Hand-over after the visit to a flashing and duct shop.

They bend roof flashings, gutters, duct walls and panels from stock sheet and want a CNC motorised sheet metal folder: the sheet lies on a table, is clamped along the bend line, and a beam swings up and folds it. One operator runs it and needs both hands for the sheet. We expect to sell 60 a year.

What it must do:
- Sheet 3000 mm long and 1250 mm wide, mild steel from 0.5 to 2 mm, stainless to 1.2 mm.
- Folds to at least 120°, with any flange length.
- A 90° fold and the beam's return within 5 s.
- Angle in the middle within 1° of the ends.
- Return flanges down to 15 mm.
- At least 100 mm of opening for formed edges.
- Programmed flange widths from 15 to 1100 mm, moving at 100 mm/s or more.

What it must fit:
- Their roller tables are 910 mm high, and sheet must slide straight across.
- Floor space 4.6 x 2.3 m, not counting controls that the operator can move.
- At most 5 t, for the hall crane.
- 220 V three-phase, fused at 35 A. There is no compressed air, and leaking oil would spoil coated sheet.
- A dry hall with grinding dust.

Safety: below a 25 mm gap, the finger limit of ISO 13854, it may close only while the operator commands it, and at no more than 10 mm/s.

Our shop is that of an ordinary machine builder: turning, milling, grinding, sawing, sheet and plate cutting, bending, welding and painting. Outside suppliers offer castings, forgings, heat treatment, gear cutting, extrusions, mouldings and all standard drive and control parts.

---

**What a 2 mm sheet asks of the machine**

1. Working length is 3100 mm, which leaves 50 mm at each end of a 3000 mm sheet. Taking 400 MPa, the plastic moment is 3100 x 2²/4 x 400 = 1240 N·m. With off-centre contact, the beam's weight and friction, I estimate 3000 N·m at the pivots, still to be tested.
2. Return flanges need a thin folding edge. The rail is 12 mm thick and the clamp's nose stands 0.5 mm behind the pivot, so the lever is at most 12.5 mm. The sheet then lifts the nose with at least 1240/0.0125 = 99 kN, and with a full-width flange's 360 N·m in front, 1600/0.0125 = 128 kN. I rate the clamp at 135 kN, but on 2 mm sheet its springs hold only 2 x 65 = 130 kN. That is too close, and the thinner rail asked for below shortens the lever: the lift must be worked out in full for that rail, and the springs' preload and the clamp's rating raised to suit.

**Clamping hard without oil or a large motor**

3. Hydraulics lose on the risk to coated sheet. Two ball screws would each carry 67.5 kN at every stroke and have to be kept in step; two cranks on one shaft stay in step by themselves. They also give high force only near dead centre, where it is needed, so a 1.1 kW gearmotor is enough. It gives 810 N·m, and gears 18:72 raise that to 3240 N·m before losses.
4. The cranks have an 80 mm radius and pull the clamping beam down through two rods. The clamp is shut about 17° before dead centre. The remaining turn compresses 18 disc springs in each rod, so one crank stop grips every thickness. Rigid rods would need resetting at each change of sheet.
5. Each rod pin is a 50 mm cantilever. 67.5 kN acting 18.5 mm from the crank's face gives about 100 MPa.
6. The crank shaft runs inside the lower beam's box, in two ribs and both side plates. The clamping force thus closes through clamping beam, slides, rods, shaft, side plates and lower beam, and never reaches the floor.

**Keeping 3 m of blade pressed on the sheet**

7. Both beams are welded boxes. The clamping beam has a 40 mm face sloping at 50° over a 35° blade; the lower beam has a 40 mm web with 25 mm deck and floor.
8. They still bow, by an estimated 1.7 mm together at full force. Doubling the thickness of all their plates would still leave about half of that, and the extra 2 t would break the 5 t limit. Instead, the upper blade's seat hangs 1.7 mm lower in the middle, so the blade is nearly straight under load.
9. Slide blocks 120 mm wide run in bronze gibs, with shims to set the play. A tongue on each beam end takes the rod's pull from its slide.

**Turning both ends of the folding beam alike**

10. Driving one end would put all 3100 N·m on one chain, 3100/0.182 = 17 kN, and drive the far end only through the beam. I drive both ends: 8.5 kN a chain, 16B, with 15:45 teeth.
11. The link across the machine is a 114 x 6.5 mm tube. With half the torque on it, its own twist makes the beam's far end lag by about 0.06°. The 60 mm gearbox shaft carried right across would twist five times as much.
12. A 3 kW gearmotor at 25 rpm gives 25 x 360/60/3 = 50°/s.
13. The pivots are hardened 80 mm journals, each in two needle bearings. The beam hangs from them on 55 mm posts. Nuts of 2 mm pitch lower it by up to 6 mm to suit the sheet, and one dial tick is 0.1 mm.
14. The folding beam bows too. Thirteen cams of 1.5 mm throw can raise the rail by up to 3 mm where it is needed.

**Placing the flange**

15. Twelve spring fingers run in slots between 13 table panels and in grooves in the lower blade. The upper blade can press them down, so they reach to 12.7 mm from the bend line.
16. A 1.5 kW servo drives a 25 x 10 mm ball screw through a 2:1 belt. Its force is limited to 1 kN while it moves. That can crush a fingertip in a slot. A safe 150 N is only 0.12 N·m at the servo, too near its friction to rely on, so the gauge fingers must give way at 150 N and stop the gauge; how they do it is still to be worked out and tested.
17. A full sheet weighs 3.0 x 1.25 x 0.002 x 7850 = 59 kg. The table has ball transfers for it, with their tops at 910 mm.

**Hands, feet and dust**

18. Three pedals leave the hands free: clamp, fold, open. The fold and clamp motors get torque, and their brakes release, only while a pedal is held. The closing clamp stops at 25 mm; a fresh press shuts it at 9 mm/s, and a safety controller trips it at 10 mm/s.
19. Guards shield the beam's swing from both sides, up to a height of 1035 mm; the last part of the swing rises above them, and a hand can also come in behind them, over the housings' tops at 1186 mm. Reaching in from the side is therefore not prevented. The guards must rise beside the lifting lugs until nobody can reach over, and run back along the housings, where the slides and the pendant's arm are in their way; their height and course and a new place for the arm's mast are still to be worked out. The cabinet has a door seal and filtered air; the gibs have wipers.

**Making 60 a year**

- Frames and beams: S355 and S235 plate and bar, cut, welded and stress relieved. Seats and bores are machined afterwards, because welding moves them. Sixty a year does not repay patterns for 3 m castings.
- Blades and rail: 42CrMo4, milled, induction hardened on the working edge and ground. They unscrew for regrinding.
- Shafts and pins: turned, with ground seats. Cranks are turned and bored. Gears are hobbed and hardened.
- Covers, pans and table panels: laser cut and, unless flat, folded, with no dedicated dies.
- Bought: gearmotors, servo, ball screw, guides, bearings, bushes, chains, disc springs, support-arm joints, pedals and all electrical devices.

**Order of assembly**

1. Fit both side frames with pivots, bearings and gibs, and the right one with the clamp gearmotor.
2. Bolt and dowel the lower beam to the left frame, then add the floor tie and the fold gearmotor. Push its shaft in from the left and the torque tube on from the right.
3. Add the right frame and lower blade; thread the crank shaft in from the left.
4. Raise the folding beam onto its posts; fit nuts and rail.
5. Bolt on the finished back gauge and lay the table.
6. Lower the clamping beam, with its slides, into the gibs.
7. Fit cranks, rods, sprockets and chains, both sides timed alike.
8. Lay the cables in the open housings. Fit the pendant, covers, guards and cabinet; connect and test.

**Check against the brief**

- Sheet length and thickness: the 3100 mm length is met. Folding 2 mm is to be tested, since 3000 N·m estimated against 3100 rated is a thin margin. A full-width flange in front adds up to 59 x 9.81 x 0.62 = 360 N·m, which only the drive's short peak of 4650 N·m covers; the larger gearmotor asked for below must be sized for it too. Stainless of 1.2 mm needs less.
- Fold angle 120°: met. The beam reaches 135°, but a long flange meets the clamping beam's sloping face at about 131°.
- 90° and back in 5 s: 3.6 s at steady speed; starting and braking to be tested.
- Angle within 1°: probably missed at full length in 2 mm sheet. I estimate up to 2° between middle and ends even with crowning; to be tested. The folding beam must be stiffened until that estimate is within 1°, and its gearmotor enlarged for the extra weight.
- Return flange 15 mm: met in thin sheet, 12.7 mm. In 2 mm sheet the first bend's outer face already lies 12.5 + 2 = 14.5 mm from the nose, and the second bend adds more than the 0.5 mm left, so 15 mm outside is probably missed; a thinner rail must be worked out.
- Opening 100 mm: met with the clamp open, 125 mm; missed for a 100 mm edge that stays behind the blade as it shuts, as below.
- Flange widths: met, 12.7 to 1250 mm at 120 mm/s. A 1250 mm sheet goes in whole, so its broad part stays on the table even for the narrowest edge. With 30 mm less travel it would have to lie in front for any edge under 30 mm, and could tip 59 kg onto the operator.
- Table height: met, 910 mm.
- Floor space: met as drawn, 4.11 x 2.08 m of 4.6 x 2.3 m; the new guards must stay within that.
- Mass: met as drawn, 4280 kg of 5000; all the changes together may add at most 720 kg.
- Supply: current not shown yet. Motors of 11, 4.5 and 6 A, plus about 1 A for control, stay 12.5 A under 35 A, but their drives can draw more from the mains. Those input currents must be added up from the drives' data, with the larger fold motor's, and stay under 35 A. No compressed air is used, and the only oil is in the two gearboxes, below the table.
- Both hands free for the sheet: met, with three pedals.
- Closing below 25 mm: only under a held pedal, and set to 9 mm/s; the trip is to be tested.
- Dust: filters, seal and wipers fitted; to be tested in service.
- Yearly volume: the processes suit 60; not costed.

Still open: the front of the beam's swing has no guard and relies on the held pedal. That doesn't protect a second person, so a safety laser scanner must stop the beam before anyone can reach its swing or the flange's. Its field is still to be worked out from the beam's stopping time, once that is measured, and from the longest flange. The operator has to stand back too, so a second foot switch, outside the scanner's field, must move the beam. Edges standing behind the blade can be only 78 mm high under the shut clamp's box; its floor must be raised, unless you tell us that no higher edge will stand there.

Trade-offs I accept: full clamping force exists only near dead centre, so thick hems get less. Gibs, posts and pivots need greasing by hand.

None of these changes is in the model that follows yet. Please don't release it before the scanner, foot switches, guards and gauge fingers are changed, for people's safety, and the folding beam, rail and clamp, for your 1°, 15 mm, 2 mm sheet and 100 mm edges.

design.py (build123d, millimetres) builds the pieces and their assembly, and ends with product, the parts list, where each made piece names the folder of its shop programs. Part 1 of 8:

FILE: design.py
"""CNC motorised sheet metal folder, 3100 x 2 mm.

x runs along the bend line from its middle, y from the bend line to the rear, z up from the floor.
Plates of the frames and beams keep the bend line and the floor as their datums; round pieces lie along their own z.
"""
from math import acos, asin, atan2, cos, degrees, dist, hypot, pi, radians, sin, sqrt, tan

from build123d import *


SIDES = (-1, 1)  # left, right
LEFT, RIGHT, FRONT, REAR, DOWN, UP = (-1, 0, 0), (1, 0, 0), (0, -1, 0), (0, 1, 0), (0, 0, -1), (0, 0, 1)
CUT = Mode.SUBTRACT
STANDING = (Align.CENTER, Align.CENTER, Align.MIN)

S235, S355, DC01 = "mild steel S235", "structural steel S355", "steel DC01"
C45, ALLOY, STAINLESS, BRONZE = "steel C45", "alloy steel 42CrMo4", "stainless steel 304", "bronze CuSn12"
CASE_STEEL, ALUMINIUM, EXTRUDED = "case-hardening steel 20MnCr5", "aluminium 6061-T6", "aluminium 6063-T6"

# Metric screws: pitch, clearance hole, cap head, key, hexagon across flats and height
PITCH = {3: 0.5, 4: 0.7, 5: 0.8, 6: 1, 8: 1.25, 10: 1.5, 12: 1.75, 16: 2, 20: 2.5, 22: 1.5, 24: 2, 42: 2, 48: 2, 50: 1.5}
CLEARANCE = {3: 3.4, 4: 4.5, 5: 5.5, 6: 6.6, 8: 9, 10: 11, 12: 13.5, 16: 17.5, 20: 22}
CAP_HEAD = {3: 5.5, 4: 7, 5: 8.5, 6: 10, 8: 13, 10: 16, 12: 18, 16: 24, 20: 30}
HEX_KEY = {3: 2.5, 4: 3, 5: 4, 6: 5, 8: 6, 10: 8, 12: 10, 16: 14, 20: 17}
HEX_HEAD = {10: (16, 6.4), 16: (24, 10)}
BUTTON_HEAD = {4: 7.6, 5: 9.5, 6: 10.5}
# Parallel keys to DIN 6885 by shaft diameter: width, height, depth in the shaft, depth in the hub, length
KEYS = {17: (5, 5, 3, 2.3, 18), 22: (6, 6, 3.5, 2.8, 25), 40: (12, 8, 5, 3.3, 70), 50: (14, 9, 5.5, 3.8, 56), 60: (18, 11, 7, 4.4, 125), 70: (20, 12, 7.5, 4.9, 50),
        75: (20, 12, 7.5, 4.9, 45)}
RUNNING, ROLLING, SLIP, PRESS, PIN_PRESS, SHRINK = 0.08, 0.04, 0.02, 0.04, 0.07, 0.09  # fits, on the shaft's diameter
SEAT_PRESS = 0.02  # a seat M7 grips a bearing ring that no cap holds
END_PLAY = 0.2
LEAD_IN, ROOT_R, KEYWAY_R = 1, 0.8, 0.5  # chamfer at a bore's mouth, radii at a shaft's shoulder and in a hub's keyway
LIFT_D, LIFT_DEPTH = 16, 28  # threads for DIN 580 eye bolts

# Bend line
WORK_HALF, TABLE_Z = 1550, 910
PIVOT_Z = TABLE_Z + 1  # the axis lies in the middle of the thickest sheet, so that the rail stays nearly flat on the flange
TOOL_SCREW_X = [250 * k for k in range(-6, 7)]
OPENING, FULL_OPENING = 30, 125
FINGER_GAP = 25  # the closing clamp stops here, and goes on at 9 mm/s when its pedal is trodden anew
FOLD_ANGLE = 135
GAUGE_NEAR, GAUGE_FAR = 12.7, 1250  # a full sheet goes in whole
GAUGE_AT = 400
TENON, REBATE, REBATE_R = 4, 5, 0.8  # the lip that backs each blade, and its room in the blade

# Ratings in N and N m: what 3100 x 2 mild steel asks, and what the three drives give
FOLD_MOMENT, CLAMP_FORCE = 1850, 135000  # about the pivot, for the sheet's plastic moment of 1240; with the beam's weight 3000
FOLD_TORQUE, CRANK_TORQUE, GAUGE_THRUST = 3100, 3150, 10000

# Side housings
PLATE_IN, PLATE_T = 1682, 40
PLATE_OUT = PLATE_IN + PLATE_T
HOUSING_OUT, COVER_OUT = 1905, 1930
HOUSING_FRONT, HOUSING_REAR, HOUSING_TOP = -220, 600, 1186
HOUSING_Y, HOUSING_DEPTH = (HOUSING_FRONT + HOUSING_REAR) / 2, HOUSING_REAR - HOUSING_FRONT
WALL_T, TOP_T, FLOOR_T, SHEET_T = 15, 12, 6, 2
INSIDE_FRONT, INSIDE_REAR, INSIDE_TOP = HOUSING_FRONT + WALL_T, HOUSING_REAR - WALL_T, HOUSING_TOP - TOP_T
ARCH_FRONT, ARCH_REAR, ARCH_H, ARCH_RAMP = -30, 410, 40, 50
FLOOR_Z = ARCH_H + 5
WINDOW = (-165, 5, 240, 520)  # service opening behind the inner cover
HATCH_X, HATCH_Z, HATCH_W, HATCH_H, HATCH_LAP = 1805, 860, 120, 400, 20  # to the drive behind the cabinet
HATCH_SCREWS = [(s * (HATCH_W + HATCH_LAP) / 2, k * HATCH_H / 2) for s in SIDES for k in (-1, 0, 1)]
INNER_COVER_REAR, INNER_COVER_FOOT = 58, 186
INNER_COVER_SCREWS = [(-197, z) for z in (198, 523, 848, 1173)] + [(44, z) for z in (198, 977, 1173)]
COVER_FOOT = 2
STRIP_T, STRIP_LONG = 8, 60  # the cover's locating strips
STRIP_X = (HOUSING_OUT + COVER_OUT) / 2 - 2
STRIP_Y, STRIP_Z = (50, 450), (150, 950)
FOOT_X, FOOT_W, FOOT_OUT, FOOT_H = 1788, 200, 62, 115
FOOT_BASE_T, FOOT_BACK_T, GUSSET_T = 12, 10, 20
LUG_X, LUG_Z, LUG_W, LUG_T, LUG_BOLT_X = 1785, 1123, 138, 15, 43
GUARD_X, GUARD_W, GUARD_OUT, GUARD_FOOT, GUARD_H, GUARD_R = 1792, 20, 242, 155, 880, 130
GUARD_RIM_T, GUARD_BAR = 4, 30
GUARD_SCREW_Z = (65, 415, 815)
CROSS_Y, CROSS_Z = [-60 - 48 * k for k in range(4)], [40 + 50 * k for k in range(17)]
TIE_Y, TIE_Z, TIE_W, TIE_H, TIE_WALL, TIE_FLANGE_T = 62, 108, 100, 150, 6, 12
CONDUIT, CONDUIT_D, CONDUIT_WALL, CONDUIT_THREAD, TIE_BORE = (TIE_Y, 90), 50, 2, 12, 52  # cables cross the machine inside the floor tie
CONDUIT_HALF = PLATE_OUT + CONDUIT_THREAD - 2
TIE_SCREWS = [(TIE_Y + y, TIE_Z + z) for y in (-72, 72) for z in (-48, 48)]

# Lower beam
WEB_FRONT, WEB_REAR, WEB_FOOT, WEB_SHOULDER = 110, 150, 375, 815
HEAD_FRONT, HEAD_FOOT, HEAD_BEVEL, HEAD_LIP_Y, BLADE_SEAT = 30, 850, 34, 143, 890
BOX_REAR, BOX_FOOT, DECK_Z, DECK_T, BACK_T = 290, 450, 725, 25, 15
WELD_LAND = 10  # plates stand out so far for their fillets
FLANGE_T, FLANGE_REAR = 30, 310
BOX_HALF = PLATE_IN - FLANGE_T
RIB_X, RIB_T, DIAPHRAGM_X, DIAPHRAGM_T, COPE = 1350, 40, 450, 15, 15
DECK_LIFT, HEAD_LIFT = (900, 220), (900, 125)
BEAM_SCREWS = [(130, 420), (130, 640), (130, 780), (282, 478), (282, 640), (282, 780)]
DOWEL_D, DOWEL_OVER, DOWEL_ROOM = 20, 0.015, 0.5  # m6, each shut in between two blind holes H7
BEAM_DOWELS, BEAM_DOWEL_HALF = [(205, 770), (205, 650)], 25
PAD_X, PAD_W, PAD_H = 1505, 50, 30
LOWER_BLADE_FRONT, LOWER_BLADE_SCREW_Y, LEDGE_Y, BLADE_LIFT_X = 0.5, 100, 120, 720
LOWER_BLADE_RELIEF = 3  # its front falls back toward the foot, so that the rail clears it while the buffers give
FINGER_X = [68 * k for k in (-18, -15, -9, -6, -4, -2, 0, 3, 6, 9, 15, 18)]
GROOVE_W, GROOVE_DEPTH = 12, 10

# Clamping beam
NOSE_Y, NOSE_LAND, NOSE_R, NOSE_ANGLE, BLADE_H, BLADE_REAR = 0.5, 1, 0.8, 35, 26, 85
CAMBER = 1.7  # the blade's seat hangs so much lower in the middle: what both beams bow under the grip
BLADE_Z = TABLE_Z + OPENING
SEAT_Z = BLADE_Z + BLADE_H
SEAT_Y = NOSE_Y + (BLADE_H - NOSE_LAND) / tan(radians(NOSE_ANGLE))
FACE_ANGLE, FACE_T, FACE_LONG, FACE_NOTCH = 50, 40, 408, 100  # lengths up the slope
FACE_CORNER = (70, 33)
BLADE_SCREW_Y, BLADE_SCREW_Z, FACE_LIP_Y, BLADE_HEEL = 65, SEAT_Z + 16, 77, 10
END_IN, END_OUT, END_FRONT, END_REAR, END_FOOT, END_TOP = 1646, 1681, 80, 440, 950, 1228
CLAMP_BOX_FOOT, CLAMP_BOX_TOP, CLAMP_BOX_REAR, CLAMP_BOX_T = 1018, 1218, 430, 20
CLAMP_FLOOR_T, CLAMP_BACK_T = 15, 10
CLAMP_BACK_Y = CLAMP_BOX_REAR - WELD_LAND - CLAMP_BACK_T
CHORD_W, CHORD_H, KEEL_W, KEEL_H, CHORD_HALF, CHORD_RAMP, CHORD_TOE = 80, 60, 180, 40, 1350, 150, 12
BOX_VENTS, BOX_VENT_D = [(s * 1450, 250) for s in SIDES], 10  # open for welding and stress relief, then plugged
CLAMP_RIB_X = (-1050, -350, 350, 1050)
CLAMP_LIFT, SLIDE_LIFT_X = (1450, 370), 1762
SLIDE_Y, SLIDE_W, SLIDE_FOOT, SLIDE_OUT = 175, 120, 855, 1724
SLIDE_HEAD_OUT, SLIDE_HEAD_FOOT, SLIDE_STEP = 1800, 1052, 1168
SLIDE_SCREWS = [(y, z) for z in (1202, 1004, 1035) for y in (-41, 41)]  # the last pair lies against the box's floor, and is blind
SLIDE_SCREW_D, SLIDE_WELL_D = 16, 26
TONGUE_W, TONGUE_H, TONGUE_FOOT, TONGUE_TOP, TONGUE_R = 48, 20, 990, 1196, 10  # on each end of the beam, let into its slide
MORTISE_DEPTH = TONGUE_H + 0.5
CAP_IN, CAP_W, CAP_T, CAP_SCREW_X, CAP_SCREW_Y, NIPPLE_X, NIPPLE_Y = 1660, 140, 23, 1693, 14, 1711, 22
CAP_PLUG_Y = 45
GREASE_Z, GREASE_W, GREASE_DEPTH = 1150, 4, 1.5  # the gibs are greased with the clamp shut
GIB_T, GIB_FLANGE, GIB_DEEP, GIB_FOOT, SLOT_FOOT, SLOT_R = 10, 24, 40.8, 832, 820, 10  # clear of the fillets of the pivot's boss and the housing's top
GIB_LONG = INSIDE_TOP - 8 - GIB_FOOT
GIB_Z, GIB_SCREW_Z, GIB_SCREW_OUT = GIB_FOOT + GIB_LONG / 2, (-135, -45, 45, 135), 13
GIB_HALF, GIB_SHIM_T = SLIDE_W / 2 + GIB_T, 0.5
SLOT_HALF = GIB_HALF + GIB_SHIM_T
GIB_SCREWS = [(k * (GIB_HALF + GIB_SCREW_OUT), GIB_Z + z) for k in SIDES for z in GIB_SCREW_Z]
WIPER_T, WIPER_SCREWS = 5, [(x, -GIB_T / 2) for x in (-32, -8)]
APRON_T, APRON_TOP, APRON_ROOM = 3, SLIDE_FOOT - OPENING + FULL_OPENING + 5, 5  # it laps the raised slide's foot
SLIDE_RELIEF = APRON_TOP + OPENING + 4

# Clamp drive: gearmotor, pinion and gear, a cross shaft with two cranks, two pull rods
CLAMP_MOTOR = (340, 348)
SHELF_IN, SHELF_W, SHELF_T, SHELF_TOP, MOTOR_SHIM_T, MOTOR_FOOT_T = 1425, 236, 20, 207, 1, 28
CLAMP_MOTOR_FEET = [(x, CLAMP_MOTOR[0] + y) for x in (1452, 1657) for y in (-95, 95)]
GEARBOX_SPIGOT = 100
BELL_D, BELL_BORE, BELL_SINK, BELL_MOUTH, BELL_CIRCLE = 150, 104, 4, 38, 128  # the pinion's housing
MODULE, PINION_TEETH, GEAR_TEETH, GEAR_W, BACKLASH = 5, 18, 72, 50, 0.3
CRANK_Y, CRANK_R = 210, 80
CRANK = (CRANK_Y, CLAMP_MOTOR[1] + sqrt((MODULE * (PINION_TEETH + GEAR_TEETH) / 2) ** 2 - (CLAMP_MOTOR[0] - CRANK_Y) ** 2))
JOURNAL_D, HUB_SEAT_D, CRANK_SEAT_D = 80, 70, 75  # journals of crank shaft and pivots alike; seats of the pivot sprockets and of the cranks
CRANK_CAP_D, CRANK_CAP_T, CRANK_CAP_CIRCLE = 94, 6, 48
JOURNAL_LONG, WAIST = 56, 2  # between its journals the crank shaft is so much thinner
BUSH_D, BUSH_LONG, BUSH_FLANGE_D, BUSH_FLANGE_T, INNER_BUSH_D = 95, 40, 110, 4, 90
BUSH_PRESS = 0.03  # their bores come F7, and close to the drawn size as they are pressed in
CRANK_IN, CRANK_OUT = PLATE_OUT + BUSH_FLANGE_T + END_PLAY, 1780
WRIST_Z, ROD_LONG, ROD_T, EYE_D, EYE_BORE, PIN_D, PIN_GRIP = 1115, 631.5, 35, 90, 56, 50, 50
ROD_X, PIN_OUT = CRANK_OUT + 1 + ROD_T / 2, CRANK_OUT + ROD_T + 1.5
UPPER_EYE_LONG, LOWER_EYE_LONG, ROD_W = 116, 484, 50
EYE_BOSS, EYE_BOSS_FROM, EYE_THREAD = 58, 68, 39  # square, round the upper thread
YOKE_W, YOKE_FLARE, YOKE_WINDOW, YOKE_FOOT, YOKE_SEAT, YOKE_R = 126, (160, 225), 90, 235, 424, 9  # along the rod from the crank pin
STUD_D, STUD_BORE, NUT_FLATS, THIN_NUT_H, FULL_NUT_H = 24, 24.5, 36, 12, 21.5  # its lower end, which the springs keep stretched
ADJUSTER_D, JAM_NUT_FLATS, JAM_NUT_H, STUD_FLATS, STUD_HEX = 42, 65, 16, 46, 12  # its upper end, which takes the whole swing of each stroke, and its collar
STUD_ENDS, STUD_THREADS, CENTRE_D = (-222, 66), (52, 50), 6  # from the collar's underside
# Disc springs DIN 2093 A80, six packs of three, 100.2 free and 96.9 fitted: they give from 46 kN a rod, hold 65 kN on a sheet of 2 after the frame's give, and still give on 4
SPRING_D, SPRING_BORE, PACKS, PACK_T, PACK_DISH = 80, 41, 6, 15, 1.15
SPRING_PLATE_T, SPRING_SEAT_T, SLEEVE_D, SPRING_TRAVEL, OVERTRAVEL = 14, 12, 40.5, 4, 2.85  # the crank stops so far past the shut clamp, just short of dead centre
SLEEVE_LAP = 3  # the sleeve passes the last disc and enters the plate
SPRING_LONG = PACKS * (PACK_T + PACK_DISH)
SPRING_FOOT = YOKE_SEAT - SPRING_PLATE_T - SPRING_LONG
WASHER_D, WASHER_T = 65, 8
HOOD_IN, HOOD_OUT, HOOD_FOOT, HOOD_TOP = 1748, PIN_OUT + WASHER_T + 1 + SHEET_T, 1068, SLIDE_STEP - 1
HOOD_SCREWS = [(1762, z) for z in (1085, 1150)]
NOTCH_OUT, NOTCH_HALF = 1831, SLIDE_W / 2 + 7  # in the housing's top, for the slide and the rod's hood
SHIELD_IN, SHIELD_FOOT, SHIELD_SCREW_X, SHIELD_SCREW_Y = 1743, 1110, 1852, 40
DOG_D, DOG_H, DOG_TRACKS = 22, 5, (125, 155)  # on the crank gear: finger gap and gripped, open
BARREL_D, BARREL_LONG, BARREL_NUT_H, BARREL_SINK = 12, 65, 4, 5  # of the crank's sensors
TAPE_W, TAPE_T, TAPE_FOOT, TAPE_TOP = 10, 1.7, 1035, 1200  # the clamp's magnetic scale
READER_AT, READER_LONG, READER_H, READER_HOLES = (END_REAR + TAPE_T + 1, 1150), 25, 35, [(17, -8.5), (17, 8.5)]

# Folding beam
RAIL_T, RAIL_R, RAIL_CHAMFER, RAIL_FOOT, RAIL_SCREW_Z, CROWN_FOOT = 12, 1, 1.5, 855, 872, 840  # its front is 12.5 from the nose, for a reverse bend of 12.7
FULL_DROP = 2.2  # right up, the rail is level with the table; for 135 degrees the beam is lowered by 1.7 times the sheet less 1.2
LOW_HEAD = 7  # of the rail's screws, DIN 7984
CAM_D, CAM_THROW = 36, 1.5  # 3 of crowning in all
CAM_JOURNAL_D, CAM_JOURNAL_LONG = 25, 19.5
RAIL_SLOT_W, RAIL_SLOT_H, RAIL_SINK_D = 13, 13 + 2 * CAM_THROW, 23
CROWN_SCREW_X, CROWN_SCREW_Y, CROWN_SCREW_Z = (-1375, -875, -375, 375, 875, 1375), 19, (CROWN_FOOT + RAIL_FOOT) / 2
CROWN_WASHER_D, CROWN_WASHER_T = 15, 2  # DIN 7349
CAM_Z = CROWN_FOOT - CAM_D / 2
FOLD_FRONT, FOLD_HALF = -10, 1575
FOLD_PLATE_T, FOLD_CORE, FOLD_SOLE_T = 30, 40, 15  # a closed box: front and back plate, a square bar on top, a sole along the belly
CORE_FRONT = FOLD_FRONT + FOLD_PLATE_T
CORE_REAR = CORE_FRONT + FOLD_CORE
FOLD_REAR, FOLD_BACK_TOP = CORE_REAR + FOLD_PLATE_T, 815
FOLD_END_FOOT, FOLD_FOOT, FOLD_BELLY = 637, 515, 890
RIDGE_TOP = 886
FOLD_LIFTS = [(s * 625, z) for s in SIDES for z in (600, 760)]
BOX_PLUG = (1420, FOLD_FRONT, 730)  # a screw shuts the hole through which the box is waxed inside
FOLD_BUFFER_X, FOLD_BUFFER_Z, FOLD_BUFFER_D, FOLD_BUFFER_H, FOLD_BUFFER_GAP = 1200, 620, 50, 30, 2.5  # they meet the beam at -0.5 degrees, and steel meets only at -2.7
FOLD_BUFFER_SEATS, FOLD_BUFFER_WELL = [(s * FOLD_BUFFER_X, FOLD_REAR + FOLD_BUFFER_GAP + FOLD_BUFFER_H, FOLD_BUFFER_Z) for s in SIDES], 68
POST_X, POST_D, POST_THREAD, POST_SHOULDER, POST_TOP = 1620, 55, 48, 862, 930
SHANK_D, SHANK_R, POST_SCREW_D, POST_SCREW_Z = 65, 2, 20, 944  # inside the hub
GUIDE_FRONT, GUIDE_FOOT, GUIDE_TOP, GUIDE_CHAMFER = -45, 620, 837, 25
GUIDE_REAR, POST_NIPPLE_Y, NIPPLE_WELL = 96, 84, 20
LOCK_D, LOCK_LONG, LOCK_Z, LOCK_FLAT, LOCK_PAD_H, LOCK_PAD_T, SCALE_Z = 16, 25, 736, 24, 40, 4, 641
TOMMY_D, TOMMY_HOLES, TICKS, TICK_W, TICK_LONG, TICK_DEPTH = 8, 4, 20, 1, 4.5, 0.3
NUT_D, NUT_H, DIAL_D, DIAL_H, BEAM_DROP = 68, 60, 70, 10, 6
NUT_THREAD, KEEPER_D, DIAL_BORE = 42, 54, 64
THRUST_BORE, THRUST_D, THRUST_H, NUT_Z = 50, 70, 14, GUIDE_FOOT - 0.5  # 81110 over each height nut
THRUST_SEAT_D = THRUST_D - SEAT_PRESS
POST_FOOT, POST_END = NUT_Z + THRUST_H + 1, NUT_Z - NUT_THREAD - BEAM_DROP
HUB_D, HUB_IN, HUB_OUT = 105, 1580, PLATE_IN - BUSH_FLANGE_T - END_PLAY

# Fold drive: a flanged gearmotor on a short shaft, a torque tube across the machine, a 16B chain to each pivot
PIVOT = (0, PIVOT_Z)
BOSS_D, BOSS_OUT, BOSS_BORE, BOSS_NIPPLE_X = 140, 1800, 92, 1748
NEEDLE_D, NEEDLE_W, INNER_NEEDLE_W = 100, 40, 54  # on each journal an RNA 5914, and next to the beam an RNA 6914
SPROCKET_IN, SPROCKET_OUT, CHAIN_X = BOSS_OUT + BUSH_FLANGE_T + END_PLAY, 1870, 1862
JOURNAL_END = SPROCKET_OUT - 0.5  # short of the hub, so that the end washer clamps it
CHAIN_PITCH, ROLLER_D, CHAIN_INNER, CHAIN_LINKS = 25.4, 15.88, 17.02, 76
PIVOT_TEETH, DRIVE_TEETH = 45, 15
FOLD_SHAFT_Y, FOLD_SHAFT_D, DRIVE_SEAT_D, FOLD_MOTOR_DROP = 450, 60, 50, 255
BEARING_BORE, BEARING_D, BEARING_W = 55, 100, 21  # 6211
BEARING_FLOAT = 2  # the right one has this room on both sides; a shim ring fixes the left one
BEARING_IN = PLATE_OUT - BEARING_FLOAT - BEARING_W
BEARING_CAP_T, BEARING_CAP_CIRCLE, SPACER_D = 6, 120, 66
FOLD_BOX_IN, FOLD_BOX_OUT, FOLD_BOX_CIRCLE, FOLD_SPIGOT_D, FOLD_SPIGOT_H = 1432, 1645, 215, 180, 4  # flange 250
FOLD_KEY_X = -(FOLD_BOX_IN + FOLD_BOX_OUT) / 2
TUBE_D, TUBE_WALL, TUBE_ENDS = 114, 6.5, (-1380, 1655)
TUBE_BORE = TUBE_D - 2 * TUBE_WALL
MUFF_X, MUFF_LONG, MUFF_SCREW_Z, PLUG_IN, PLUG_OUT = 10 - FOLD_BOX_IN, 140, 15, 1575, 1675  # the tube's keyed left end, and the plug of its right one
MUFF_KEY_X = MUFF_X + MUFF_LONG / 2
TUNNEL_D, TUNNEL_WALL, STAY_X, STAY_T, STAY_H = 127, 2.9, (-1150, 100, 1350), 10, 60  # the torque tube's guard
TENSIONER, TENSIONER_H, TENSIONER_ARM, RIDER_D = (-40, 640), 169, 130, 60
PIVOT_CAP_T, PIVOT_CAP_SCREW, STUB_D = 8, 24, 12
BRACKET_X, BRACKET_T, BRACKET_SCREW_X, BRACKET_SCREW_Y = 1884, 3, 1862, 20
ENCODER_CIRCLE, ENCODER_GRIP_Z, LIMIT_CAM_R, LIMIT_CAM_X = 48, -5.5, 60, 1890
FOLD_LIMITS = (-0.5, FOLD_ANGLE + 3)
SENSOR_W, SENSOR_LONG, SENSOR_GAP = 18, 36, 2
SENSOR_HOLES = [(24, -5.5), (24, 5.5)]  # behind the sensing face

GAUGE_X, GAUGE_TUBE, GAUGE_WALL, GAUGE_FRONT, GAUGE_REAR = 700, 60, 4, 152, 1600
LEG_Y, LEG_TUBE, LEG_WALL, LEG_FOOT, LEG_PLUG_T = 1515, 50, 4, 45, 20
TRACK_Z, TRACK_T, TRACK_W, TRACK_SHOULDER = DECK_Z + GAUGE_TUBE, 12, 40, 3
GUIDE_Z, GUIDE_LONG, GUIDE_START, GUIDE_W, GUIDE_H = TRACK_Z + TRACK_T, 1420, 165, 20, 17.5  # rail 20
GUIDE_SCREW_Y = [50 + 60 * k for k in range(23)]
SADDLE_Z, SADDLE_T, SADDLE_W, SADDLE_LONG, SADDLE_SHIFT = GUIDE_Z + 30, 15, 90, 162, 34
RUNNER_Y = (-39.5, 39.5)
RUNNER_HOLES = [(x, y) for x in (-16, 16) for y in (-18, 18)]  # square block 20
BUFFER_D, BUFFER_H, BUFFER_STUD = 20, 20, 6
BAR_Z, BAR_W, BAR_H, BAR_HALF = SADDLE_Z + SADDLE_T, 60, 30, 1260
BAR_SCREWS = [(x, y) for x in (-33, 33) for y in (-15, 15)]
FINGER_REACH, FINGER_W, FINGER_T, FINGER_TOP, FINGER_SCREW_Y = 208.5, 10, 6, 904, (-12, 12)
CARRIAGE_Y = GAUGE_AT + FINGER_REACH
GAUGE_BUFFERED = [y - FINGER_REACH - SADDLE_SHIFT - s * (SADDLE_LONG / 2 + BUFFER_H) for s, y in zip(SIDES, (WEB_REAR, GAUGE_REAR))]  # past both ends of its work
SILL_W, SILL_T = 80, 30
SILL_SCREWS = [(x, 205) for x in (-560, -200, 200, 560)]
SCREW_X = 68  # the ball screw and its whole trough lie under a shut panel, beside the middle finger's slot
SCREW_Z, SCREW_D, SCREW_LEAD = DECK_Z + SILL_T + 34, 25, 10
SUPPORT_W, SUPPORT_SCREW_X = 26, 35  # BF 20
NUT_BLOCK, BALL_NUT_D = (-5, 35), 40
NUT_BLOCK_SCREWS = [(x, sum(NUT_BLOCK) / 2) for x in (-22, 22)]
CARRIAGE_SCREWS = [(s * GAUGE_X + x, y) for s in SIDES for x, y in BAR_SCREWS] + [(SCREW_X + x, y) for x, y in NUT_BLOCK_SCREWS]
BALL_NUT_HOLES = [(25.5 * cos(radians(a)), 25.5 * sin(radians(a))) for a in (-45, 0, 45, 135, 180, 225)]  # ball nut 25
REAR_TUBE_W, REAR_TUBE_H, REAR_TUBE_WALL, RISER_T = 40, 60, 5, 8
STRUT_X, STRUT_TUBE, STRUT_WALL = 75, 40, 3
MOTOR_PLATE_T, MOTOR_PLATE_Y = 12, GAUGE_REAR - REAR_TUBE_W  # its rear face
FIXED_SPIGOT, FIXED_CIRCLE = 57, 70  # FK 20
SERVO_SPIGOT, SERVO_CIRCLE, TAKE_UP = 110, 145, 3  # servo 130; it slides so far each way to tension the belt
BELT_PITCH, SERVO_TEETH, SCREW_TEETH, BELT_W, BELT_Y, BELT_CENTRES = 5, 24, 48, 15, MOTOR_PLATE_Y + 38, 133.6  # belt 450-5M
SERVO_Z, SERVO_KEY_Z, SERVO_SHAFT_D, SCREW_END_D = SCREW_Z - BELT_CENTRES, 44, 22, 17
SERVO_PLATE_HALF, BELT_GUARD_FOOT, BELT_GUARD_TOP = 95, 580, SCREW_Z + 50
BELT_GUARD_SCREWS = [(x, z) for x in (-86, 86) for z in (610, 815)]
TROUGH_W, TROUGH_H, TROUGH_Z, TROUGH_FRONT, TROUGH_REAR = 100, 80, DECK_Z + SILL_T, GAUGE_FRONT + SUPPORT_W + 4, MOTOR_PLATE_Y - MOTOR_PLATE_T
TROUGH_SILL_SCREWS, TROUGH_TAB_SCREWS = [(s * 25, 215) for s in SIDES], [(s * 22, 738) for s in SIDES]
GAUGE_START = WEB_REAR + WELD_LAND + 2  # tubes, struts and pans begin behind the fillet between deck and web
PAN_T, PAN_H, PAN_LOW, PAN_NOTCH, INNER_PAN_FRONT = 1, 172, GAUGE_TUBE, 22, 315  # four pans shut the carriage in under the table
INNER_PANS = [sorted((SCREW_X + s * (STRUT_X + STRUT_TUBE / 2), s * (GAUGE_X - GAUGE_TUBE / 2))) for s in SIDES]
OUTER_PAN = (GAUGE_X + GAUGE_TUBE / 2, BAR_HALF + 30)
PAN_Y, PAN_SCREW_Z, PAN_HANGER_Z = (GAUGE_START + MOTOR_PLATE_Y) / 2, 770, 875
PAN_SCREW_Y = [PAN_Y + 450 * k for k in (-1, 0, 1)]
PAN_X = [sum(pan) / 2 for pan in INNER_PANS] + [s * sum(OUTER_PAN) / 2 for s in SIDES]
PANEL_Z, PANEL_FRONT, PANEL_GAP, PANEL_EDGE = 905, 122, 14, 27
PANEL_SCREW_Y, PANEL_SCREW_IN = (136, GAUGE_REAR - REAR_TUBE_W / 2), 25
BALL_Y, BALL_HOLE = (400, 820, 1240), 24.5
PANEL_EDGES = [-WORK_HALF - PANEL_GAP / 2, *FINGER_X, WORK_HALF + PANEL_GAP / 2]
PANELS = [((a + b) / 2, b - a - PANEL_GAP) for a, b in zip(PANEL_EDGES, PANEL_EDGES[1:])]  # middle, width
PANEL_SCREW_X = [x + s * (width / 2 - PANEL_SCREW_IN) for x, width in PANELS for s in SIDES]
NARROW, MIDDLE, OUTER, WIDE = sorted({width for _, width in PANELS})

# Electrical cabinet
CABINET_FOOT, CABINET_OUT, DOOR_IN, DOOR_OUT = 210, 2154, 2160, 2180
CABINET_Z, CABINET_H = (CABINET_FOOT + HOUSING_TOP) / 2, HOUSING_TOP - CABINET_FOOT
CABINET_LUG, CABINET_LIP = 36, 20
GASKET_W, GASKET_H, GASKET_WALL = 10, DOOR_IN - CABINET_OUT - SHEET_T + 0.3, 1
CABINET_SCREWS = [(y, z) for y in (INSIDE_FRONT + CABINET_LUG / 2, INSIDE_REAR - CABINET_LUG / 2) for z in (260, 1136)]
BUTTON_X, LAMP_Z, STOP_Z, ISOLATOR_Z = 2066, 1015, 947, 866
DEVICE_HOLE, DEVICE_THREAD, PANEL_NUT_H = 22.5, 18, 5
VENT_X, VENT_Z, VENT_W, VENT_HOLE, VENT_T = 2040, (420, 1000), 150, 124, 6  # fan, outlet
VENT_SCREWS = [(u, v) for u in (-66, 66) for v in (-66, 66)]
HINGE = (DOOR_IN - 8, HOUSING_REAR + 8)
HINGE_Z = (CABINET_Z - 300, CABINET_Z + 300)
LATCH_Y, DOOR_SWING = HOUSING_FRONT + 45, 204
INTERLOCK, INTERLOCK_W, INTERLOCK_H, INTERLOCK_T, INTERLOCK_GAP, INTERLOCK_SEAT = (HOUSING_FRONT + 37, 380), 26, 36, 13, 5, 6  # a coded magnetic switch on the door
INTERLOCK_X, INTERLOCK_HOLES, SWITCH_TAB_T = DOOR_OUT - SHEET_T - 2 * INTERLOCK_T - INTERLOCK_GAP, [(0, -11), (0, 11)], 6
CHASSIS_X, CHASSIS_T, CHASSIS_W, CHASSIS_FOOT, CHASSIS_TOP = COVER_OUT + SHEET_T + 13, 5, 700, 290, 1150
CHASSIS_FACE, CHASSIS_BOSS_D = CHASSIS_X + CHASSIS_T, 20
CHASSIS_SCREWS = [(HOUSING_Y + y, z) for y in (-335, 335) for z in (CHASSIS_FOOT + 15, CHASSIS_TOP - 15)]
DIN_LONG, DIN_H, DIN_Z, DIN_SCREW_IN = 576, 7.5, (350, 560, 770), 15
DUCT_W, DUCT_H, DUCT_WALL, DUCT_PITCH, DUCT_SLOT, DUCT_Z = 40, 80, 1.5, 25, 16, (450, 665, 880)
UPRIGHT_Y, UPRIGHT_Z, UPRIGHT_LONG, UPRIGHT_SCREW = [HOUSING_Y + s * 310 for s in SIDES], DUCT_Z[1], DUCT_Z[2] - DUCT_Z[0] + DUCT_W, 160
DIN_SCREWS, DUCT_SCREWS = ([(HOUSING_Y + s * (DIN_LONG / 2 - DIN_SCREW_IN), z) for z in rows for s in SIDES] for rows in (DIN_Z, DUCT_Z))
UPRIGHT_SCREWS = [(y, UPRIGHT_Z + s * UPRIGHT_SCREW) for y in UPRIGHT_Y for s in SIDES]
SWITCHGEAR = {  # width, height, depth, poles a side, rail, and y of each copy's middle
    "Control terminals": (290, 48, 48, 58, 0, [50]), "Power terminals": (240, 48, 48, 24, 0, [350]),
    "Safety controller": (68, 100, 118, 17, 1, [-60]), "Controller": (176, 90, 88, 22, 1, [68]), "Supply breaker": (18, 80, 72, 1, 1, [190]),
    "Power supply": (70, 90, 58, 7, 1, [260]), "Brake relay": (28, 80, 72, 4, 1, [340, 400]),
    "Earth terminals": (48, 48, 48, 6, 2, [-68]), "Main breaker": (54, 80, 76, 3, 2, [-8]), "Control breaker": (36, 80, 76, 2, 2, [43]), "Line contactor": (45, 85, 97, 3, 2, [93, 143]),
    "Drive breaker": (54, 80, 76, 3, 2, [207, 267]), "Clamp motor breaker": (45, 90, 97, 3, 2, [328]),
}
TERMINAL_H, NOSE_H, NOSE_HALF, COIL_POLES = 40, 18, 22.5, 4
DRIVE_Z, DRIVE_H, DRIVE_POLES, RELAY_ROW_H = 1025, 176, 10, 70
DRIVES = {"Fold inverter": (120, 165, 260), "Servo drive": (90, 180, 420), "Clamp inverter": (80, 150, -10)}  # width, depth, y
BUS_SOCKETS = {"Controller": [(72, NOSE_HALF, 79)], "Fold inverter": [(x, -DRIVE_H / 2, 130) for x in (-45, 45)], "Servo drive": [(-30, -DRIVE_H / 2, 130)]}
FEEDBACK_SOCKET = (DRIVES["Servo drive"][0] / 2, 30, 70)
RESISTOR_Y, RESISTOR_W, RESISTOR_T = 110, 60, 30
DRIVE_SCREW_Z = DRIVE_H / 2 + 10
DRIVE_SCREWS = [(y, DRIVE_Z + s * DRIVE_SCREW_Z) for y in [RESISTOR_Y, *[y for *_, y in DRIVES.values()]] for s in SIDES]
SWITCH_BODY, SWITCH_BODY_H, SWITCH_PITCH = (-22, -56), 60, 14

# Cables and their ways
MAINS_D, CABLE_D, SIGNAL_D, LEAD_D = 13.4, 12, 8, 4.8
GLAND_THREAD, GLAND_PITCH = {MAINS_D: 25, CABLE_D: 20, SIGNAL_D: 20, LEAD_D: 16}, 1.5
GLAND_H, GLAND_PLAY, BRIDGE_H, MOUNT_H, STUD_SEAT, LUG_SHEET, SERRATED_T = 24, 0.5, 12, 6, 3, 1, 0.7
PEDAL_INLET, MAINS_INLET, BACK_GLAND_Z = (2000, -60), (2100, 0), 240  # in the cabinet's floor, and in the gland bar behind its back
BACK_GLANDS = {"Fold limit": (-8, LEAD_D), "Fold encoder": (40, SIGNAL_D), "Sensor box": (85, SIGNAL_D), "Pendant": (132, SIGNAL_D), "Frame bond": (235, LEAD_D),
               "Fold motor": (290, CABLE_D), "Clamp motor": (360, CABLE_D), "Gauge motor": (420, CABLE_D), "Gauge encoder": (490, SIGNAL_D)}
GLAND_BAR_X, GLAND_BAR_H, GLAND_BAR_T, GLAND_WINDOW = COVER_OUT - SHEET_T, 60, 10, (-28, 512, BACK_GLAND_Z - 17, BACK_GLAND_Z + 17)
PASSAGES = {"Fold motor": (-1, 556, 228), "Clamp motor": (1, 556, 228), "Gauge motor": (1, 540, 700), "Gauge encoder": (1, 540, 650), "Sensor box": (1, 540, 760)}  # in the side plates
CABLE_RAIL, CABLE_RAIL_W, CABLE_RAIL_T = (1860, HOUSING_Y, 270), 20, 6  # across the right housing, under the chain
SENSOR_BOX_AT, SENSOR_BOX_LONG, SENSOR_BOX_H, SENSOR_BOX_SCREW_Y, SENSOR_SOCKET_Y = (1500, 230), 130, 18, 57, [16 * k - 40 for k in range(6)]

# Pendant and its arm
MAST_X, MAST_Y, MAST_W, MAST_T, MAST_TOP, MAST_BASE_T = 1805, 402, 116, 20, 1595, 12
MAST_SCREWS = [(MAST_X + x, y) for x in (-40, 40) for y in (448, 560)]
MAST_CABLE = (MAST_X + 34, 502)
SHOULDER, SHOULDER_Z, SHOULDER_CABLE_X, SHOULDER_CABLE_Z = (MAST_X, 320), 1513, 26, 1466
SHOULDER_SCREWS = [(x, z) for x in (-36, 36) for z in (1436, 1575)]
ARM_W, ARM_H, ARM_R, ARM_WALL, DOG_POINT_D = 55, 70, 18, 4, 5.5
ELBOW_R, ELBOW_WALL, SOCKET_IN, SOCKET_OUT, SOCKET_SCREW, SWIVEL_D, SWIVEL_BORE = 45, 6, 38, 68, 56, 96, 38
INNER_ARM, INNER_ARM_Z, INNER_ARM_TURN = 615, 1597, -29
OUTER_ARM, OUTER_ARM_Z, OUTER_ARM_TURN = 570, 1769, -56
SHOULDER_SWING, KNUCKLE_SWING, PENDANT_SWING, STOP_LUG = (-60, 60), (-35, 150), (-150, 150), 20  # degrees between each swivel's stops, and of its lug
PENDANT_TURN, PENDANT_TOP, PENDANT_W, PENDANT_H, PENDANT_DEPTH = -57, 1566, 506, 456, 110
COUPLING_H, COUPLING_SEAT, COUPLING_SCREW, COUPLING_TOP, COUPLING_CIRCLE = 54, 42, 70, 78, 90
SCREEN_DROP, SCREEN_W, SCREEN_H, SCREEN_RIM, DISPLAY_W, DISPLAY_H, GLASS_RIM, GLASS_ROOM = 177, 396, 252, 14, 345, 195, 5, 1
SCREEN_STUDS = [(x, s * (SCREEN_H - SCREEN_RIM) / 2) for x in (-160, 0, 160) for s in SIDES]
PENDANT_STOP, SCREEN_SOCKET = (124, -401), (0, -40, -48)
PENDANT_LOOP = [(0, 0, -20), (-35, 25, -200), (-35, 25, -340), (-100, 25, -410), (-165, 15, -340)]  # the cable hangs free in the case and shares out the swivels' twist
CHEEK_T, GRAB_D, GRAB_DROP, GRAB_Y, CORNER_BAR = 5, 16, 564, -43, 16
CORNER_BARS = [(s * (PENDANT_W / 2 - SHEET_T - CORNER_BAR / 2), z) for s in SIDES for z in (-30, 30 - PENDANT_H)]
ROOF_BAR_T, ROOF_BAR_HALF, ROOF_BAR_H = 5, 228, 34  # an angle under the roof
ROOF_BAR_SCREWS = [(x, -26) for x in (-120, 0, 120)]
PENDANT_BACK_SCREWS = CORNER_BARS + ROOF_BAR_SCREWS
CHEEK_SCREW_Y = (-30, 20)
CHEEK_SCREWS = [(y, z) for y in CHEEK_SCREW_Y for _, z in CORNER_BARS[:2]]

# Foot switch, from the middle of its front edge
PEDAL_BOX_AT, PEDAL_BOX_TURN, PEDAL_BOX_W, PEDAL_BOX_H, PEDAL_BOX_DEPTH = (2462, -527, 0), -38, 435, 146, 130
PEDAL_X, PEDAL_LONG, PEDAL_PIN, PEDAL_SCREWS = (-122, 0, 122), 122, (88, 45), [(-22, 14), (22, 14)]
PEDAL_Y = PEDAL_BOX_DEPTH - SHEET_T - PEDAL_LONG
PEDAL_GLAND = (-192, PEDAL_BOX_DEPTH, 72)
PEDAL_CABLE, COIL_AT, COIL_R, COIL_STEP, COIL_TURNS = 5000, (2125, 250), 105, 16, 4.25  # it reaches the whole bend line; the rest lies coiled under the cabinet
HANDLE_SPAN = 165


def toward(angle, radius=1.0, centre=(0, 0)):
    return centre[0] + radius * cos(radians(angle)), centre[1] + radius * sin(radians(angle))


def bearing_of(a, b):
    return degrees(atan2(b[1] - a[1], b[0] - a[0]))


def ring_of(circle, centre=(0, 0), count=4, start=45):
    return [toward(start + 360 * k / count, circle / 2, centre) for k in range(count)]


def crank_angle(opening):
    """Where the crank pin points at this opening, from +y toward +z. The clamp is shut 16.5 degrees before dead centre."""
    wrist = (SLIDE_Y, WRIST_Z - OPENING + opening)
    span = dist(wrist, CRANK)
    return bearing_of(wrist, CRANK) - degrees(acos((ROD_LONG**2 - span**2 - CRANK_R**2) / (2 * span * CRANK_R)))


def pitch_radius(teeth):
    return CHAIN_PITCH / 2 / sin(pi / teeth)


def chain_centres():
    """The centre distance that the chain's whole links give."""
    centres = 570
    for _ in range(12):
        lean = asin((pitch_radius(PIVOT_TEETH) - pitch_radius(DRIVE_TEETH)) / centres)
        links = 2 * centres * cos(lean) / CHAIN_PITCH + (PIVOT_TEETH + DRIVE_TEETH) / 2 + (PIVOT_TEETH - DRIVE_TEETH) * lean / pi
        centres += (CHAIN_LINKS - links) * CHAIN_PITCH / 2
    return centres


CRANK_TURN = crank_angle(OPENING)
CRANK_PIN = toward(CRANK_TURN, CRANK_R, CRANK)
ROD_TURN = bearing_of(CRANK_PIN, (SLIDE_Y, WRIST_Z))
MESH = bearing_of(CRANK, CLAMP_MOTOR)
CRANK_SENSORS = [toward(0, r, CRANK) for r in DOG_TRACKS]
BELL_TURNS = [72 * k for k in range(1, 5)]  # of its screws, from the mouth
DOGS = [toward(-crank_angle(opening), r) for openings, r in zip(((-OVERTRAVEL, FINGER_GAP), (FULL_OPENING,)), DOG_TRACKS) for opening in openings]
PINION_TURN = MESH + 180 - (180 - (MESH - CRANK_TURN) * GEAR_TEETH) / PINION_TEETH
FOLD_SHAFT = (FOLD_SHAFT_Y, PIVOT_Z - sqrt(chain_centres() ** 2 - FOLD_SHAFT_Y**2))
CHAIN_SPREAD = degrees(acos((pitch_radius(PIVOT_TEETH) - pitch_radius(DRIVE_TEETH)) / chain_centres()))
TIGHT_SIDE, SLACK_SIDE = bearing_of(PIVOT, FOLD_SHAFT) + CHAIN_SPREAD, bearing_of(PIVOT, FOLD_SHAFT) - CHAIN_SPREAD
STRAND_LINKS = chain_centres() * sin(radians(CHAIN_SPREAD)) / CHAIN_PITCH
FIRST_ROLLER = (90 - TIGHT_SIDE) * PIVOT_TEETH / 360 % 1  # links past the tight strand; a roller seat lies over the pivot's upper key

DRIVE_SPROCKET_TURN = TIGHT_SIDE + (STRAND_LINKS + FIRST_ROLLER) % 1 * 360 / DRIVE_TEETH
SLACK_GAP = dist(PIVOT, TENSIONER) * cos(radians(bearing_of(PIVOT, TENSIONER) - SLACK_SIDE)) - pitch_radius(PIVOT_TEETH) - (ROLLER_D + RIDER_D) / 2
TENSIONER_TURN = SLACK_SIDE + degrees(acos(-SLACK_GAP / TENSIONER_ARM))
ELBOW_AT = toward(INNER_ARM_TURN, INNER_ARM, SHOULDER)
PENDANT_AT = toward(OUTER_ARM_TURN, OUTER_ARM, ELBOW_AT)


# ---------------------------------------------------------------- Features


def facing(at, way, across=None):
    """The place whose z points along way, and whose x points across."""
    way, across = Vector(way).normalized(), Vector(across or (REAR if abs(way[0]) == 1 else RIGHT))
    return Location(Plane(at, across - way * across.dot(way), way))


def outward(side, x, centre, turn=90):
    """On an axis along the machine, z pointing out at that side, x turned from +y toward +z."""
    return facing((side * x, *centre), (side, 0, 0), (0, *toward(turn)))


def at_side(side, x=0, y=0, z=0):
    """A piece drawn for the right side; on the left it is turned half round."""
    return Location((side * x, y, z), (0, 0, 90 - 90 * side))


def block(x0, x1, y0, y1, z0, z1, mode=Mode.ADD):
    with Locations(((x0 + x1) / 2, (y0 + y1) / 2, (z0 + z1) / 2)):
        Box(abs(x1 - x0), abs(y1 - y0), abs(z1 - z0), mode=mode)


def pegs(points, way, d, length, mode=Mode.ADD):
    with Locations(*[facing(p, way) for p in points]):
        Cylinder(d / 2, length, align=STANDING, mode=mode)


def holes(points, way, d, depth):
    pegs(points, way, d, depth, CUT)


def tapped(points, way, d, depth):
    """Blind threads, the core hole two pitches deeper."""
    holes(points, way, d, depth)
    holes(points, way, round(d - PITCH[d], 1), depth + 2 * PITCH[d])


def lead_ins(points, way, d):
    with Locations(*[facing(p, way) for p in points]):
        Cone(d / 2 + LEAD_IN, d / 2, LEAD_IN, align=STANDING, mode=CUT)


def bored(points, way, d, length):
    """Seats right through, with a lead-in at both mouths."""
    holes(points, way, d, length)
    lead_ins(points, way, d)
    lead_ins([Vector(p) + Vector(way) * length for p in points], tuple(-Vector(way)), d)


def thread_relief(d, shoulder, way):
    """DIN 76 undercut as part of a turned profile, from the shoulder toward the thread."""
    root, pitch = d - 1.5 * PITCH[d], PITCH[d]
    return [(root, shoulder, pitch / 2), (root, shoulder + way * 2 * pitch), (d, shoulder + way * 3.5 * pitch)]


def counterbored(points, way, d, sink, depth):
    holes(points, way, CLEARANCE[d], depth)
    holes(points, way, CAP_HEAD[d] + (2 if d > 6 else 1), sink)


def countersunk(points, way, d, depth):
    holes(points, way, CLEARANCE[d], depth)
    with Locations(*[facing(p, way) for p in points]):
        Cone(1.12 * d, d / 2, 0.62 * d, align=STANDING, mode=CUT)


def outline(corners):
    """A closed outline through (u, v) or (u, v, corner radius)."""
    points = [c[:2] for c in corners]
    if sum(a[0] * b[1] - a[1] * b[0] for a, b in zip(points, points[1:] + points[:1])) < 0:
        points.reverse()
    with BuildSketch() as sketch:
        Polygon(*points, align=None)
        for corner in corners:
            if len(corner) == 3:
                fillet(sketch.vertices().sort_by_distance((*corner[:2], 0))[0], corner[2])
    return sketch.sketch


def oblong(u0, u1, v0, v1, r=0):
    return outline([(u, v, r) if r else (u, v) for u, v in ((u0, v0), (u1, v0), (u1, v1), (u0, v1))])


def square(side, r=0):
    return oblong(-side / 2, side / 2, -side / 2, side / 2, r)


def along_x(section, x0, x1, mode=Mode.ADD):
    """A section in (y, z)."""
    extrude(Plane.YZ.offset(x0) * section, x1 - x0, dir=RIGHT, mode=mode)


def along_y(section, y0, y1, mode=Mode.ADD):
    """A section in (x, z)."""
    extrude(Plane.XZ.offset(-y0) * section, y1 - y0, dir=REAR, mode=mode)


def along_z(section, z0, z1, mode=Mode.ADD):
    """A section in (x, y)."""
    extrude(Plane.XY.offset(z0) * section, z1 - z0, dir=UP, mode=mode)


def turned(profile, mode=Mode.ADD, place=Location()):
    """A profile of (diameter, z), or with a corner radius, turned about z."""
    revolve(place * (Plane.XZ * outline([(p[0] / 2, *p[1:]) for p in profile])), Axis.Z.located(place), mode=mode)


def hexagon(flats, z0, z1, mode=Mode.ADD):
    along_z(outline([toward(60 * k, flats / sqrt(3)) for k in range(6)]), z0, z1, mode)


def slot(length, width, centre=(0, 0), turn=0):
    with BuildSketch() as sketch:
        with Locations(centre):
            SlotOverall(length, width, rotation=turn)
    return sketch.sketch


def tube_section(w, h, wall, r):
    with BuildSketch() as sketch:
        RectangleRounded(w, h, r)
        RectangleRounded(w - 2 * wall, h - 2 * wall, r - wall, mode=CUT)
    return sketch.sketch


def channel_section(w, depth, t, r=None):
    """Folded sheet, its back on v = 0, bent on an inner radius r, or of one thickness."""
    a, b, r = w / 2, w / 2 - t, r or t
    return outline([(-a, depth), (-a, 0, r + t), (a, 0, r + t), (a, depth), (b, depth), (b, t, r), (-b, t, r), (-b, depth)])


def tray(w, h, depth, t=SHEET_T):
    """Sheet with four sides folded up along z and a relief at each corner."""
    relief, gap = 2 * t + 1, 0.5
    with BuildPart() as part:
        along_y(channel_section(w, depth, t), relief - h / 2, h / 2 - relief)
        along_x(channel_section(h, depth, t), relief - w / 2, w / 2 - relief)
        for s in SIDES:
            block(s * w / 2, s * (w / 2 - t), -h / 2, h / 2, relief, depth)
            block(t + gap - w / 2, w / 2 - t - gap, s * h / 2, s * (h / 2 - t), relief, depth)
    return part.part


def key_seat(d, z, side=1):
    """In a shaft along z, on its +x or -x side."""
    width, _, depth, _, length = KEYS[d]
    along_x(slot(length, width, (0, z), 90), side * (d / 2 - depth), side * (d / 2 + SHRINK), CUT)


def keyway(d, z0, z1, turns=(0,)):
    """Through a hub along z."""
    width, _, _, depth, _ = KEYS[d]
    for turn in turns:
        along_z(Rot(0, 0, turn) * oblong(0, d / 2 + depth, -width / 2, width / 2, KEYWAY_R), z0, z1, CUT)


def key_place(d, z, turn=0):
    return Rot(0, 0, turn) * facing((d / 2 - KEYS[d][2], 0, z), RIGHT, UP)


def arc(centre, r, start, end):
    return Edge.make_three_point_arc(*[toward(a, r, centre) for a in (start, (start + end) / 2, end)])


def toothed(tooth, teeth):
    return Face(Wire([edge.rotate(Axis.Z, 360 * k / teeth) for k in range(teeth) for edge in tooth]))


def gear_outline(teeth):
    """Involute teeth of 20 degrees, one centred on +x, with the root fillets that a hob leaves."""
    pitch, angle, corner = MODULE * teeth / 2, radians(20), 0.2 * MODULE
    base, tip, sunk, half = pitch * cos(angle), pitch + MODULE, 1.25 * MODULE - corner, (pi * MODULE - BACKLASH) / 4

    def on_fillet(lean):
        across, out = sunk * tan(lean) + corner * sin(lean), pitch - sunk - corner * cos(lean)
        return degrees((half + sunk * (tan(angle) + tan(lean)) + corner / cos(angle)) / pitch - atan2(across, out)), hypot(across, out)

    def on_flank(r):
        return degrees(half / pitch + tan(angle) - angle - tan(acos(base / r)) + acos(base / r)), r

    side = [on_fillet(radians(lean)) for lean in (0, 20, 38, 52, 62, 70)]
    side += [on_flank(side[-1][1] + (tip - side[-1][1]) * k / 5) for k in range(1, 6)]
    (foot, root), (land, _) = side[0], side[-1]
    flanks = [Edge.make_spline([Vector(*toward(s * turn, r)) for turn, r in side]) for s in SIDES]
    return toothed([*flanks, arc((0, 0), tip, -land, land), arc((0, 0), root, foot, 360 / teeth - foot)], teeth)


def tooth_gap(teeth):
    """For 16B chain: the roller's seat on +x between its two flanks, which run out past the tips."""
    r, seat, chord = pitch_radius(teeth), ROLLER_D / 2 + 0.15, 90 + 180 / teeth
    flank = arc(toward(360 / teeth, r), CHAIN_PITCH - seat, chord + 180, chord + 215)
    return [flank.mirror(Plane.XZ), arc((r, 0), seat, chord, 360 - chord), flank]


def sprocket_outline(teeth):
    gap = tooth_gap(teeth)
    return toothed([*gap, Edge.make_line(gap[2] @ 1, (gap[0] @ 1).rotate(Axis.Z, 360 / teeth))], teeth)


def chain_rollers():
    """Roller centres from the pivot: round its sprocket, down the slack strand, round the drive sprocket and back."""
    big, small, far = pitch_radius(PIVOT_TEETH), pitch_radius(DRIVE_TEETH), (FOLD_SHAFT[0], FOLD_SHAFT[1] - PIVOT_Z)
    leaves = PIVOT_TEETH * (1 - CHAIN_SPREAD / 180)
    rollers = []
    for k in (FIRST_ROLLER + n for n in range(CHAIN_LINKS)):
        if k <= leaves:
            rollers.append(toward(TIGHT_SIDE + 360 * k / PIVOT_TEETH, big))
        elif k <= leaves + STRAND_LINKS:
            rollers.append(toward(SLACK_SIDE + 90, (k - leaves) * CHAIN_PITCH, toward(SLACK_SIDE, big)))
        elif k <= CHAIN_LINKS - STRAND_LINKS:
            rollers.append(toward(SLACK_SIDE + 360 * (k - leaves - STRAND_LINKS) / DRIVE_TEETH, small, far))
        else:
            rollers.append(toward(TIGHT_SIDE - 90, (CHAIN_LINKS - k) * CHAIN_PITCH, toward(TIGHT_SIDE, big)))
    return rollers


# ---------------------------------------------------------------- Standard parts


def shank(d, length):
    lead = min(0.12 * d, 0.6)
    return [(0, -length), (d - 2 * lead, -length), (d, lead - length)]


def make_cap_screw(d, length, high=None):
    key, high = HEX_KEY[d - 2 * bool(high)], high or d
    with BuildPart() as part:
        turned([*shank(d, length), (d, 0), (CAP_HEAD[d], 0), (CAP_HEAD[d], high - 0.1 * d), (CAP_HEAD[d] - 0.18 * d, high), (0, high)])
        hexagon(key, 0.45 * high, high, CUT)
    return part.part


def make_button_screw(d, length):
    head, high = BUTTON_HEAD[d], 0.55 * d
    with BuildPart() as part:
        turned([*shank(d, length), (d, 0), (head, 0), (head, 0.15 * high), (0.8 * head, 0.72 * high, 0.6 * d), (0.42 * head, high), (0, high)])
        hexagon(0.58 * d, 0.4 * high, high, CUT)
    return part.part


def make_sunk_screw(d, length):
    with BuildPart() as part:
        turned([*shank(d, length), (d, -0.62 * d), (2.24 * d, 0), (0, 0)])
        hexagon(0.62 * d, -0.4 * d, 0, CUT)
    return part.part


def make_set_screw(d, length):
    with BuildPart() as part:
        turned([*shank(d, length), (d, 0), (0, 0)])
        hexagon(d / 2, -min(0.65 * d, length / 2), 0, CUT)
    return part.part


def make_dog_point_screw(d, length):
    with BuildPart() as part:
        add(make_set_screw(d, length - d / 2))
        pegs([(0, 0, -length)], UP, DOG_POINT_D, d / 2)
    return part.part


def make_hex_bolt(d, length):
    flats, high = HEX_HEAD[d]
    corners, edge = 1.16 * flats, 0.062 * flats
    with BuildPart() as part:
        hexagon(flats, 0, high)
        turned([(0, 0), (flats, 0), (corners, edge), (corners, high - edge), (flats - 0.2, high), (0, high)], Mode.INTERSECT)
        turned([*shank(d, length), (d, 0), (0, 0)])
    return part.part


def make_nut(d, flats, high):
    with BuildPart() as part:
        hexagon(flats, 0, high)
        turned([(d, 0), (flats - 0.2, 0), (1.16 * flats, 0.06 * flats), (1.16 * flats, high - 0.06 * flats), (flats - 0.2, high), (d, high)], Mode.INTERSECT)
    return part.part


def make_dowel(half):
    with BuildPart() as part:
        Cylinder((DOWEL_D + DOWEL_OVER) / 2, 2 * half)
        chamfer(part.edges().filter_by(GeomType.CIRCLE), 2)
    return part.part
